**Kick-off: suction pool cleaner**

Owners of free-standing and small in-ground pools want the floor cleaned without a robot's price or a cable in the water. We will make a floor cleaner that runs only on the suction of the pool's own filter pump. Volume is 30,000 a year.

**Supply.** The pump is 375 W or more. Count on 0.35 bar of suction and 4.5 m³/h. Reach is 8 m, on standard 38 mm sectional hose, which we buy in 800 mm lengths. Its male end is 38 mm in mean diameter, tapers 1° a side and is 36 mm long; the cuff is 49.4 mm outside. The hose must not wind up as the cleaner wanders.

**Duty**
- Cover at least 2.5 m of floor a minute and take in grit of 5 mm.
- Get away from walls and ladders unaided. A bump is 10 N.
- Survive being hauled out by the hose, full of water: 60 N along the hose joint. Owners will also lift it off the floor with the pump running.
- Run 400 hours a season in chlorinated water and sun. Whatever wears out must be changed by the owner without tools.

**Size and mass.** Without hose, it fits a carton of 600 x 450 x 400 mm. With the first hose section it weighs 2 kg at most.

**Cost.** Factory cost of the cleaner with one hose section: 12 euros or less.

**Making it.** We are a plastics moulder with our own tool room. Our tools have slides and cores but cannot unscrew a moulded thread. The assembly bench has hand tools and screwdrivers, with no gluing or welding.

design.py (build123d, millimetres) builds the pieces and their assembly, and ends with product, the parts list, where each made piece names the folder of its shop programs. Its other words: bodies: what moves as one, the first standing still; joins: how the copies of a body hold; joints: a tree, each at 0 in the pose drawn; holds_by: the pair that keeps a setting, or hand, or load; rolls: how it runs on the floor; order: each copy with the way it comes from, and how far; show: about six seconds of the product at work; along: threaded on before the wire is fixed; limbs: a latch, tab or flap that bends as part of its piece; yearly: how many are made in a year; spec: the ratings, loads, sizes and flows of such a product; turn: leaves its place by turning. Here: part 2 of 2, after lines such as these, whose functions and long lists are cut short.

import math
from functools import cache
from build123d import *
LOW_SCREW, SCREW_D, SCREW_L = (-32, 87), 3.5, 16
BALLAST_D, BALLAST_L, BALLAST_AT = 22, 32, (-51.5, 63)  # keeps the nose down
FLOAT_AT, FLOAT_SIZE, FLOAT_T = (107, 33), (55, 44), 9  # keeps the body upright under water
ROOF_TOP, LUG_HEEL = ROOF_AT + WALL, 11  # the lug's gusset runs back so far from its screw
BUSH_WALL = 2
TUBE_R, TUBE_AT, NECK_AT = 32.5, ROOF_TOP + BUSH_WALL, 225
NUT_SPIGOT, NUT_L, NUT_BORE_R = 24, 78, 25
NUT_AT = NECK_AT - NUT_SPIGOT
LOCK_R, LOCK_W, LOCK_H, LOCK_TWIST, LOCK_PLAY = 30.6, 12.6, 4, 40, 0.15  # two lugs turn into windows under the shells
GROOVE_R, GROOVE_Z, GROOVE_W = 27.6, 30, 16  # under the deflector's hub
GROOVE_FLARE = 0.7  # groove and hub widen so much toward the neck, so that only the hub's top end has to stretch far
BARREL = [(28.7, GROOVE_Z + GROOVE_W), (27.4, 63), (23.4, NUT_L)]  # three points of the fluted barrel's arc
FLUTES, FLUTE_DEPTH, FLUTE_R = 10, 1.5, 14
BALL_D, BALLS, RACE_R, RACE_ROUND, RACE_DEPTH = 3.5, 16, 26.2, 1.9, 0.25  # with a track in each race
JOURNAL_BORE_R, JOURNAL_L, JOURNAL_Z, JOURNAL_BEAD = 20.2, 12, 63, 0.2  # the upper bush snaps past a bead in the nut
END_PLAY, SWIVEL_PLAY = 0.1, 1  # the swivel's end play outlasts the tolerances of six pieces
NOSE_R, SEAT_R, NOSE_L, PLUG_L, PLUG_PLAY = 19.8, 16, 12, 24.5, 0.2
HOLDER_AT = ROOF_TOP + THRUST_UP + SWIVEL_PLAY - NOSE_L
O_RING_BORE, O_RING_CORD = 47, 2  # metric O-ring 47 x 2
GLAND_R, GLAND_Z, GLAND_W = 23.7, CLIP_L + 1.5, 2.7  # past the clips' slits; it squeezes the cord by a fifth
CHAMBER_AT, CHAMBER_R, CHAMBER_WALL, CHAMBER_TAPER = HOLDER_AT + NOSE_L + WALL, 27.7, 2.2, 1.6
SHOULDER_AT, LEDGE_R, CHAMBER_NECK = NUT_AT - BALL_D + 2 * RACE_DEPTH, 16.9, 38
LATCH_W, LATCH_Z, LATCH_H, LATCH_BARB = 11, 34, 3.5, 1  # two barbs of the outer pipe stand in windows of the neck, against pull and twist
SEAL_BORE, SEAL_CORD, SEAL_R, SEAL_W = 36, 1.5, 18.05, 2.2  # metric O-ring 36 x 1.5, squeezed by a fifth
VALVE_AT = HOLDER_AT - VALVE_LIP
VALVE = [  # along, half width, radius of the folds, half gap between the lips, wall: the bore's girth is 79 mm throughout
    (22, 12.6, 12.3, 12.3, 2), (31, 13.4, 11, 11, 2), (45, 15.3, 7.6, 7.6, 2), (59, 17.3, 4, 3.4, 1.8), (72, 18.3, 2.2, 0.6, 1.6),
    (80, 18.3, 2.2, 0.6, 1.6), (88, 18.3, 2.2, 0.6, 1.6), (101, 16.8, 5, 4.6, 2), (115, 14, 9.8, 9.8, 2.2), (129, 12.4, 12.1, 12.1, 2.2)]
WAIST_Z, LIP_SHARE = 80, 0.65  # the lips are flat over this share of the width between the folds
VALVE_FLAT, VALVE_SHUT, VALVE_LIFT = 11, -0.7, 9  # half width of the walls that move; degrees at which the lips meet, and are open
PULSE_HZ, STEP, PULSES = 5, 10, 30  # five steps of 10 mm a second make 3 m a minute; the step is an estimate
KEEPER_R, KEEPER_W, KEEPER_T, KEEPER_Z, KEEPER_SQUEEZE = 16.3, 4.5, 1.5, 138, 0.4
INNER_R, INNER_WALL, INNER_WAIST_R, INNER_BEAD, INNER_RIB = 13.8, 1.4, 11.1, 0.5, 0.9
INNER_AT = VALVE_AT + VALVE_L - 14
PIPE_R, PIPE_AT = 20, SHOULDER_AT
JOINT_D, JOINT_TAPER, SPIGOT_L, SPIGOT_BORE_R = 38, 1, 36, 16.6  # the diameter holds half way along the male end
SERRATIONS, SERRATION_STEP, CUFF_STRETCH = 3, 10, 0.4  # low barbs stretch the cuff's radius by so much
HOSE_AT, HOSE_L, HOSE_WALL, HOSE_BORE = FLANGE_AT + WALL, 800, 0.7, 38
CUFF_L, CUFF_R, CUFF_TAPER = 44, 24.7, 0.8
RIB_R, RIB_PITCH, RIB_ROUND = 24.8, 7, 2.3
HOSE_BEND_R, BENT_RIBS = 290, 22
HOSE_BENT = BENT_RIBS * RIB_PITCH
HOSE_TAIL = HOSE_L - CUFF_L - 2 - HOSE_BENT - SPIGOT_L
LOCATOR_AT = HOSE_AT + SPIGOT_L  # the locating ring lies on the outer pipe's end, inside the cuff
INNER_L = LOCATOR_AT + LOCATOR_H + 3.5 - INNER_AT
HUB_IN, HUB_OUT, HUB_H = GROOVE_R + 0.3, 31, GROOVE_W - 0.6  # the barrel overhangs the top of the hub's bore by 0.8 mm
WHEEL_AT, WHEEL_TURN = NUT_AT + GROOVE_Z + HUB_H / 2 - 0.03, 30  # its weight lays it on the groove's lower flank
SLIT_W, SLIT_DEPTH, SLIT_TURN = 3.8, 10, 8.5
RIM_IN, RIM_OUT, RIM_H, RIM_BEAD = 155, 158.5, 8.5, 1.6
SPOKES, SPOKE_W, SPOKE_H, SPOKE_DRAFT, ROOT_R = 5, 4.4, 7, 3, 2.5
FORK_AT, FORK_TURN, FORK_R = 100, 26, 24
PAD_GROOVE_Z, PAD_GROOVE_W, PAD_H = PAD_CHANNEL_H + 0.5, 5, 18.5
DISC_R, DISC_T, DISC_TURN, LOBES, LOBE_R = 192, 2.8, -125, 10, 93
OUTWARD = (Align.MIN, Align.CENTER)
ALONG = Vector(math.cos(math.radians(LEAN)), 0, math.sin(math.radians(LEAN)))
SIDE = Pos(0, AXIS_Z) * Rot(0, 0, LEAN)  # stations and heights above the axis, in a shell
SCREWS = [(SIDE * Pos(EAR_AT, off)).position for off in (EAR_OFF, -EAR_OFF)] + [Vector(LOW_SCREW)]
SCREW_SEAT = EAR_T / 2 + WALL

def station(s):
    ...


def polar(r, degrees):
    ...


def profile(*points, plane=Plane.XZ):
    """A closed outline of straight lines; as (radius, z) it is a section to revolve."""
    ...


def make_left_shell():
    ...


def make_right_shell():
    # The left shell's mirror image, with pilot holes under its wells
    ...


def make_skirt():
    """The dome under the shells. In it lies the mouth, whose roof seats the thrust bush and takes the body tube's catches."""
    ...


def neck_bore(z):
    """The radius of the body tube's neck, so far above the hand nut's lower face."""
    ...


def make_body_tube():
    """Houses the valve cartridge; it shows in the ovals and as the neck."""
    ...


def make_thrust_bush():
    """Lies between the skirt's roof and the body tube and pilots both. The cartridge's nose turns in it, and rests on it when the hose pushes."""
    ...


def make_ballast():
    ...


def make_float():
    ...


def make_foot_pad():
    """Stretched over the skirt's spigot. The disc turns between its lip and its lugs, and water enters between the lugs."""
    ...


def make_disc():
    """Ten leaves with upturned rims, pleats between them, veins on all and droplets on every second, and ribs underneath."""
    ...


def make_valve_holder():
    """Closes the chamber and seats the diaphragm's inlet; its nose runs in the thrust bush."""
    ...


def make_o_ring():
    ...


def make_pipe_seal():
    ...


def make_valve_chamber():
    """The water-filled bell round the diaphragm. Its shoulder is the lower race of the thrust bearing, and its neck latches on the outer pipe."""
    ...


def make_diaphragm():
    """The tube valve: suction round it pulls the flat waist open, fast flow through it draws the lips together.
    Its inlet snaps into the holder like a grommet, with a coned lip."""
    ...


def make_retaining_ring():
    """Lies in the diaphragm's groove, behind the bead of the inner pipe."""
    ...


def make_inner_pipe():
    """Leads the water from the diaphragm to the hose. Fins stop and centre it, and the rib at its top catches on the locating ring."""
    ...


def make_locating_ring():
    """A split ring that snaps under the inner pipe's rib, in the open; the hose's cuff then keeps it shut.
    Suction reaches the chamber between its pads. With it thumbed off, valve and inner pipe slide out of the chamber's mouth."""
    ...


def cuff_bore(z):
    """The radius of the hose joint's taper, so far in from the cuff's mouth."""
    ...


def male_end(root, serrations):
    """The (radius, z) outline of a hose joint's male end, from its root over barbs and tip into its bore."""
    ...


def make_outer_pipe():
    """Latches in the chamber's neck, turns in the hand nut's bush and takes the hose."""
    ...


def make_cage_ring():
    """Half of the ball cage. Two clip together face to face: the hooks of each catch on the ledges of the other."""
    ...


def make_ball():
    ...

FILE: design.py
def make_journal_bush():
    """The outer pipe's bearing in the hand nut. Two grooves pass the pipe's barbs, and let grit wash out."""
    bore, out = JOURNAL_BORE_R, JOURNAL_BORE_R + BUSH_WALL
    with BuildPart() as part:
        revolve(profile((bore, 0), (out, 0), (out - 0.14, JOURNAL_L - 0.6), (out - 0.5, JOURNAL_L), (bore + 0.5, JOURNAL_L),
                        (bore + 0.12, JOURNAL_L - 0.4)), Axis.Z)
        with BuildSketch():
            Circle(PIPE_R + LATCH_BARB + 0.05)
            Rectangle(4 * PIPE_R, LATCH_W + 1, mode=Mode.INTERSECT)
        extrude(amount=JOURNAL_L, taper=-0.55, mode=Mode.SUBTRACT)
    return part.part


def nut_bore():
    """The (radius, z) outline of the hand nut's bore, from its lower face up: the bead, the bush's seat and the lip above it."""
    seat, lip, end = JOURNAL_BORE_R + BUSH_WALL, PIPE_R + LATCH_BARB + 0.2, JOURNAL_Z + JOURNAL_L + END_PLAY
    bead = seat - JOURNAL_BEAD
    return [(NUT_BORE_R, 0), (NUT_BORE_R - 0.5, BARREL[0][1]), (NUT_BORE_R - 1, JOURNAL_Z - 6), (bead, JOURNAL_Z - 0.9), (bead, JOURNAL_Z - 0.3),
            (seat, JOURNAL_Z - END_PLAY), (seat - 0.13, end), (lip + 0.03, end), (lip, NUT_L)]


def make_hand_nut():
    """Locks in the neck with a bayonet, carries the journal bush and is the upper race; the deflector runs in its groove."""
    seat, root, tip = NUT_SPIGOT, neck_bore(NUT_SPIGOT) - LOCK_PLAY, neck_bore(0) - LOCK_PLAY
    (_, low), _, (_, high) = BARREL
    with BuildPart() as lugs:
        revolve(profile((tip - 1, 0), (LOCK_R - 0.4, 0), (LOCK_R, 0.4), (LOCK_R, LOCK_H), (tip - 1, LOCK_H)), Axis.Z)
        with BuildSketch(Plane.YZ):
            with Locations((0, LOCK_H / 2)):
                outline = Rectangle(LOCK_W, LOCK_H)
            chamfer(outline.vertices().group_by(Axis.Y)[-1], 0.6)
        extrude(amount=LOCK_R + 1, both=True, mode=Mode.INTERSECT)
    with BuildPart() as part:
        with BuildSketch(Plane.XZ):
            with BuildLine():
                ThreePointArc(*BARREL)
                Polyline(BARREL[-1], *reversed(nut_bore()), (tip - 0.6, 0), (tip, 0.6), (root, seat), (TUBE_R - 0.6, seat + 0.06), (TUBE_R, seat + 0.6),
                         (TUBE_R, seat + 2.4), (TUBE_R - 1.4, seat + 3), (TUBE_R - 1.8, GROOVE_Z - 1), (TUBE_R - 2.4, GROOVE_Z - 0.06),
                         (GROOVE_R + GROOVE_FLARE, GROOVE_Z), (GROOVE_R, low), BARREL[0])
            make_face()
        revolve(axis=Axis.Z)
        add(lugs.part)
        with Locations((0, 0, RACE_DEPTH - RACE_ROUND)):
            Torus(RACE_R, RACE_ROUND, mode=Mode.SUBTRACT)
        with BuildPart(mode=Mode.PRIVATE) as flute:
            for r, z in BARREL:
                with BuildSketch(Plane((r - FLUTE_DEPTH * (z < high or 0.6) + FLUTE_R, 0, z))):
                    Circle(FLUTE_R)
            loft()
        with PolarLocations(0, FLUTES, LOCK_TWIST / 2):
            add(flute.part, mode=Mode.SUBTRACT)
    return part.part


def make_deflector():
    """A rim on five forked spokes. The hub is slit from both faces and stretches over the nut."""
    arm = polar(RIM_IN + 2, FORK_TURN) - Vector(FORK_AT, 0)
    spread, half_w = math.atan2(arm.Y, arm.X), SPOKE_W / 2
    beside = Vector(-arm.Y, arm.X).normalized() * half_w
    tip, crotch = Vector(FORK_AT, 0) + arm, Vector(FORK_AT + half_w / math.sin(spread), 0)
    side = [Vector(HUB_IN + 1.5, half_w), Vector(FORK_AT - half_w * math.tan(spread / 2), half_w),
            tip + beside * 0.9 - arm.normalized() * 0.5, tip - beside * 0.9 - arm.normalized() * 2.5]
    with BuildPart() as spoke:
        with BuildSketch() as plan:
            Polygon(*[(p.X, -p.Y) for p in side], (crotch.X, 0), *[(p.X, p.Y) for p in reversed(side)], align=None)
            fillet([v for v in plan.vertices() if abs(v.X - FORK_AT) < SPOKE_W and abs(v.Y) > 1], FORK_R)
            fillet([v for v in plan.vertices() if abs(v.Y) < 0.1], FORK_R / 3)
        extrude(amount=SPOKE_H / 2, taper=SPOKE_DRAFT)
        mirror(about=Plane.XY)
    half, rim, mouth = HUB_H / 2, RIM_H / 2, HUB_IN + GROOVE_FLARE
    with BuildPart() as part:
        revolve(profile((mouth, 0.3 - half), (mouth + 0.3, -half), (HUB_OUT - 0.2, -half), (HUB_OUT, 0), (HUB_OUT - 0.2, half), (HUB_IN, half)), Axis.Z)
        with BuildSketch(Plane.XZ) as section:
            add(profile((RIM_IN, 0), (RIM_IN + 0.3, -rim), (RIM_OUT - 0.3, -rim), (RIM_OUT, -1.5), (RIM_OUT + RIM_BEAD, -0.8), (RIM_OUT + RIM_BEAD, 0.8),
                        (RIM_OUT, 1.5), (RIM_OUT - 0.3, rim), (RIM_IN + 0.3, rim), plane=Plane.XY))
            fillet([v for v in section.vertices() if abs(v.Y) > rim - 0.1], 1)
        revolve(axis=Axis.Z)
        with PolarLocations(0, SPOKES):
            add(spoke.part)
        roots = [edge for edge in part.edges(Select.NEW) if math.hypot(*tuple(edge @ 0.5)[:2]) < HUB_OUT + 1]
        fillet(roots, ROOT_R)
        add(hub_slits(1) + hub_slits(-1), mode=Mode.SUBTRACT)
    return part.part


def hub_slits(side):
    """The round-ended slits that enter the deflector's hub from its upper (1) or lower (-1) face."""
    half = SLIT_W / 2
    mouth, root = side * HUB_H / 2, side * (HUB_H / 2 - SLIT_DEPTH + half)
    with BuildPart() as slit:
        with BuildSketch(Plane.YZ.offset(HUB_IN - 1)):
            with BuildLine():
                Polyline((half, root), (half + 0.4, mouth), (-half - 0.4, mouth), (-half, root))
                ThreePointArc((-half, root), (0, root - side * (half - 0.1)), (half, root))
            make_face()
        extrude(amount=HUB_OUT - HUB_IN + 2, dir=(1, 0, 0))
    return [Rot(0, 0, (k + 0.5) * 360 / SPOKES + side * SLIT_TURN) * slit.part for k in range(SPOKES)]


def ribbed(inset):
    """The section of the hose's straight length up to its outside, or with an inset up to its bore."""
    foot = HOSE_BORE / 2 - 5
    with BuildSketch() as section:
        Rectangle(HOSE_BORE / 2 + HOSE_WALL - inset, HOSE_TAIL, align=Align.MIN)
        with Locations(*[(foot, (k + 0.5) * RIB_PITCH) for k in range(HOSE_TAIL // RIB_PITCH)]):
            SlotOverall(RIB_R - inset - foot, 2 * (RIB_ROUND - inset), align=OUTWARD)
    return section.sketch


def hose_bend(length):
    """Where the hose's centre line is, so far along its bend."""
    return Pos(0, HOSE_BEND_R, CUFF_L + 2) * Rot(-math.degrees(length / HOSE_BEND_R), 0, 0) * Pos(0, -HOSE_BEND_R, 0)


def hose_start(inset):
    """The cuff and the bend up to their outside, or with an inset up to their bore."""
    root = HOSE_BORE / 2 + HOSE_WALL - inset
    socket = [(cuff_bore(0) + 0.8, 0), (cuff_bore(1), 1), (cuff_bore(CUFF_L), CUFF_L)]
    cuff = socket if inset else [(CUFF_R, 0), (CUFF_R - CUFF_TAPER, CUFF_L)]
    with BuildPart() as rib:
        with BuildSketch(Plane.XZ):
            SlotOverall(2 * (RIB_R - inset), 2 * (RIB_ROUND - inset))
            split(bisect_by=Plane.YZ)
        revolve(axis=Axis.Z)
    with BuildPart() as body:
        revolve(profile((0, 0), *cuff, (root, CUFF_L + 1.5), (root, CUFF_L + 2), (0, CUFF_L + 2)), Axis.Z)
        with BuildSketch(Plane(hose_bend(0))):
            Circle(root)
        revolve(axis=Axis((0, HOSE_BEND_R, CUFF_L + 2), (-1, 0, 0)), revolution_arc=math.degrees(HOSE_BENT / HOSE_BEND_R))
        with Locations(*[hose_bend((k + 0.5) * RIB_PITCH) for k in range(BENT_RIBS)]):
            add(rib.part)
    return body.part


def make_hose():
    """A thick, soft female cuff, the corrugated length, and a male end for the next section's cuff or the skimmer's 38 mm adapter."""
    with BuildPart() as tail:
        with BuildSketch(Plane.XZ):
            add(ribbed(0))
            add(ribbed(HOSE_WALL), mode=Mode.SUBTRACT)
            Polygon((HOSE_BORE / 2 + HOSE_WALL / 2, HOSE_TAIL - 3), *male_end(HOSE_TAIL, SERRATIONS), (SPIGOT_BORE_R, HOSE_TAIL), align=None)
        revolve(axis=Axis.Z)
    with BuildPart() as part:
        add(hose_start(0))
        add(hose_start(HOSE_WALL), mode=Mode.SUBTRACT)
        add(hose_bend(HOSE_BENT) * tail.part, clean=False)
    return part.part


def make_screw():
    """Pan-head thread-forming screw for plastics, A4 stainless."""
    r, head_r, head_h = SCREW_D / 2, 3.3, 2.9
    with BuildPart() as part:
        revolve(profile((0, -SCREW_L), (0.35, -SCREW_L), (r, 2.8 - SCREW_L), (r, 0), (head_r, 0), (head_r, 1.7), (2.25, head_h), (0, head_h)), Axis.Z)
        with BuildSketch(Plane.XY.offset(head_h)):
            Rectangle(3.6, 0.8)
            Rectangle(0.8, 3.6)
        extrude(amount=-1.6, mode=Mode.SUBTRACT)
    return part.part


if __name__ == "__main__":
    ball, cage_ring, foam, screw = make_ball(), make_cage_ring(), make_float(), make_screw()
    race = station((SHOULDER_AT + NUT_AT) / 2)
    seam = Plane.XZ.location
    assembly = Compound(children=[
        seam * make_left_shell(),  # Left shell-1
        seam * make_right_shell(),  # Right shell-1
        *[seam * Pos(at.X, at.Y, SCREW_SEAT) * screw for at in SCREWS],  # Screw
        Location() * make_skirt(),  # Skirt-1
        station(ROOF_TOP) * make_thrust_bush(),  # Thrust bush-1
        station(TUBE_AT) * make_body_tube(),  # Body tube-1
        seam * Pos(*BALLAST_AT) * make_ballast(),  # Ballast-1
        *[seam * SIDE * Pos(*FLOAT_AT, z) * foam for z in (0, -FLOAT_T)],  # Float
        Location() * make_foot_pad(),  # Foot pad-1
        Rot(0, 0, DISC_TURN) * make_disc(),  # Disc-1
        station(HOLDER_AT) * make_valve_holder(),  # Valve holder-1
        station(CHAMBER_AT + GLAND_Z + GLAND_W / 2) * make_o_ring(),  # O-ring-1
        station(CHAMBER_AT) * make_valve_chamber(),  # Valve chamber-1
        station(VALVE_AT) * make_diaphragm(),  # Diaphragm-1
        station(VALVE_AT + KEEPER_Z) * make_retaining_ring(),  # Retaining ring-1
        station(INNER_AT) * make_inner_pipe(),  # Inner pipe-1
        station(LOCATOR_AT) * make_locating_ring(),  # Locating ring-1
        station(PIPE_AT) * make_outer_pipe(),  # Outer pipe-1
        station(PIPE_AT + SEAL_W / 2) * make_pipe_seal(),  # Pipe seal-1
        *[race * Rot(turn, 0, 0) * cage_ring for turn in (0, 180)],  # Cage ring
        *[race * place * ball for place in PolarLocations(RACE_R, BALLS, 180 / BALLS)],  # Ball
        station(NUT_AT + JOURNAL_Z) * make_journal_bush(),  # Journal bush-1
        station(NUT_AT) * Rot(0, 0, -LOCK_TWIST / 2) * make_hand_nut(),  # Hand nut-1
        station(WHEEL_AT) * Rot(0, 0, WHEEL_TURN) * make_deflector(),  # Deflector-1
        station(HOSE_AT) * make_hose(),  # Hose section-1
    ])

GREEN, NAVY = "#4ad62a plastic", "#101c78 plastic"
MADE = {
    "Left shell": ("ASA", GREEN), "Right shell": ("ASA", GREEN), "Skirt": ("ASA", GREEN), "Body tube": ("ASA", GREEN), "Hand nut": ("ASA", GREEN),
    "Ballast": ("stainless steel 316", "stainless steel"), "Float": ("foam", "white plastic"), "Foot pad": ("TPU", NAVY), "Disc": ("TPU", NAVY),
    "Valve holder": ("PP", NAVY), "Valve chamber": ("ABS", "dark grey plastic"), "Diaphragm": ("TPE", "#d8e060 plastic"),
    "Retaining ring": ("PP", "white plastic"), "Inner pipe": ("PP", "white plastic"), "Locating ring": ("PP", "white plastic"),
    "Outer pipe": ("ASA", "#0a48c0 plastic"), "Cage ring": ("PP", "white plastic"), "Journal bush": ("HDPE", NAVY), "Thrust bush": ("HDPE", NAVY),
    "Deflector": ("PP", NAVY)}
pieces = {name: {"folder": name.lower().replace(" ", "_"), "material": material, "finish": finish} for name, (material, finish) in MADE.items()}
pieces["O-ring"] = {"bought": f"ORING {O_RING_BORE}x{O_RING_CORD}", "material": "rubber EPDM", "finish": "black rubber"}
pieces["Pipe seal"] = {"bought": f"ORING {SEAL_BORE}x{SEAL_CORD}", "material": "rubber EPDM", "finish": "black rubber"}
pieces["Screw"] = {"bought": "TAPPING 3.5x16", "material": "stainless steel 316", "finish": "stainless steel"}
pieces["Ball"] = {"bought": "acetal bearing ball 3.5", "material": "acetal (POM)", "finish": "white plastic", "grams": 0.03}
pieces["Hose section"] = {"bought": "sectional pool hose 38 x 800", "material": "LDPE", "finish": "white plastic", "grams": 165, "flexible": True}

AXIS, BACK = list(ALONG), list(-ALONG)
LEFT = [0, -1, 0]
BEARING_BALLS = [f"Ball-{k + 1}" for k in range(BALLS)]
SHELL_SCREWS = [f"Screw-{k + 1}" for k in range(len(SCREWS))]


def at(s):
    return list(station(s).position)


def put(copies, way=None, travel=0):
    step = {"put": [copies] if isinstance(copies, str) else copies}
    return {**step, "from": way, "travel": travel} if way else step


def valve_wall(side, row):
    """A flat wall of the diaphragm, from a round section to the waist; the chamber's suction bends it outward, the flow inward."""
    root, _, _, gap, _ = VALVE[row]
    across, along = sorted((side * 0.3, side * SEAT_R)), sorted((root, WAIST_Z))
    return {"name": f"{'upper' if side > 0 else 'lower'} {'inlet' if root < WAIST_Z else 'outlet'} wall", "of": "Diaphragm-1",
            "box": [list(corner) for corner in zip((-VALVE_FLAT, VALVE_FLAT), across, along)], "range": [VALVE_SHUT, VALVE_LIFT],
            "at": list((station(VALVE_AT + root) * Pos(0, side * gap)).position), "axis": [0, side * math.copysign(1, root - WAIST_Z), 0]}


VALVE_WALLS = [valve_wall(side, row) for side in (1, -1) for row in (1, -1)]


def valve(lift):
    return {wall["name"]: lift for wall in VALVE_WALLS}


def beat(k):
    """Half a pulse: the waist opens, or its lips meet and the checked water kicks the cleaner a step on, while hose, disc and deflector turn."""
    done = k / (2 * PULSES)
    return {"move": {**valve(VALVE_LIFT if k % 2 else VALVE_SHUT), "roll": STEP * (k // 2), "disc spin": round(240 * done),
                     "deflector spin": round(360 * done), "hose swivel": round(35 * math.sin(2 * math.pi * done))},
            "seconds": 1 / (2 * PULSE_HZ), "steady": True}


# There is no motor, cable or board. The supply is the suction of a pool pump of 375 W or more, which comes through the hose.
product = {
    "name": "Suction pool cleaner",
    "yearly": 30000,
    "pieces": pieces,
    "bodies": {
        "body": ["Left shell-1", "Right shell-1", "Skirt-1", "Body tube-1", "Thrust bush-1", "Hand nut-1", "Journal bush-1", "Foot pad-1"],
        "disc": ["Disc-1"],
        "deflector": ["Deflector-1"],
        # Cage and balls go round at half the speed of the cartridge that they are listed with
        "cartridge": ["Outer pipe-1", "Valve chamber-1", "Valve holder-1", "O-ring-1", "Diaphragm-1", "Retaining ring-1", "Inner pipe-1",
                      "Locating ring-1", "Pipe seal-1", "Cage ring-1", "Cage ring-2", *BEARING_BALLS, "Hose section-1"]},
    "joins": [
        ["Body tube-1", "Skirt-1", "snap"], ["Hand nut-1", "Body tube-1", "snap"], ["Journal bush-1", "Hand nut-1", "snap"],
        ["Outer pipe-1", "Valve chamber-1", "snap"],
        ["Foot pad-1", "Skirt-1", "snap"], ["Valve holder-1", "Valve chamber-1", "snap"], ["Diaphragm-1", "Valve holder-1", "press"],
        ["Diaphragm-1", "Inner pipe-1", "snap"], ["Retaining ring-1", "Diaphragm-1", "snap"], ["Locating ring-1", "Inner pipe-1", "snap"],
        ["Cage ring-1", "Cage ring-2", "snap"], ["Hose section-1", "Outer pipe-1", "press"],
        ["Deflector-1", "Hand nut-1", "snap"]],  # the snap only keeps the hub in its groove, where it turns freely
    "joints": [
        {"name": "disc spin", "type": "hinge", "on": "body", "moves": "disc", "at": [0, 0, PAD_GROOVE_Z + PAD_GROOVE_W / 2], "axis": [0, 0, 1]},
        # Nothing holds the swivel: in the pool the hose's drag turns it, and out of it the hose's weight
        {"name": "hose swivel", "type": "hinge", "on": "body", "moves": "cartridge", "at": at(NUT_AT + NUT_L), "axis": AXIS, "holds_by": "load"},
        {"name": "deflector spin", "type": "hinge", "on": "body", "moves": "deflector", "at": at(WHEEL_AT), "axis": AXIS}],
    "limbs": VALVE_WALLS,  # the whole waist swells to a round tube and collapses again, all four walls at once
    # It has no wheels: each pulse slides it a step toward the side that the tube leans to, on a path that wanders
    "rolls": {"along": [1, 0, 0], "wheels": []},
    "order": [
        {"group": "bearing", "steps": [put("Cage ring-1"), put(BEARING_BALLS, AXIS, 10), put("Cage ring-2", AXIS, 10)]},
        {"group": "nut", "steps": [put("Hand nut-1"), put("Journal bush-1", BACK, 80)]},
        {"group": "pipe", "steps": [put("Outer pipe-1"), put("Pipe seal-1", BACK, 10)]},
        {"group": "valve", "steps": [put("Valve holder-1"), put("O-ring-1", AXIS, 10), put("Diaphragm-1", AXIS, 50), put("Retaining ring-1", AXIS, 15),
                                     put("Inner pipe-1", AXIS, 20)]},
        {"group": "cartridge", "steps": [put("Valve chamber-1"), put("@bearing", AXIS, 50), put("@nut", AXIS, 50), put("@pipe", AXIS, 90),
                                         put("@valve", BACK, 430), put("Locating ring-1", AXIS, 15)]},
        {"group": "core", "steps": [put("Skirt-1"), put("Thrust bush-1", AXIS, 80), put("Body tube-1", AXIS, 80)]},
        put("Right shell-1"),
        put("@core", LEFT, 100),
        put(["Ballast-1", "Float-2"], LEFT, 40),
        put("Float-1", LEFT, 30),
        put("Left shell-1", LEFT, 80),
        put(SHELL_SCREWS, LEFT, 60),
        {**put("@cartridge", AXIS, 230), "turn": {"at": at(NUT_AT), "axis": AXIS, "angle": LOCK_TWIST}},
        put("Deflector-1", AXIS, 210),
        {"group": "foot", "steps": [put("Foot pad-1"), put("Disc-1", [0, 0, 1], 20)]},
        put("@foot", [0, 0, -1], 20),
        put("Hose section-1", AXIS, 50)],
    "show": [beat(k + 1) for k in range(2 * PULSES)],
    "spec": {
        "grams": 1660,
        # When the lips meet, 40 mm2 stay open in the two folds, and the flow falls to a sixth
        # The 0.35 bar is suction, and the water comes in under disc and foot before the valve
        "flows": [{"of": "water", "bar": 0.35, "in": at(VALVE_AT + VALVE[0][0]), "out": at(INNER_AT + INNER_L - 10),
                   "open": valve(VALVE_LIFT), "bore": 2 * INNER_WAIST_R}],
        "loads": [{"on": "Outer pipe-1", "newtons": 60, "way": AXIS},  # hauled out by its hose, full of water
                  {"on": "Deflector-1", "newtons": 10, "way": [-1, 0, 0]}]},  # bumps into a ladder
}
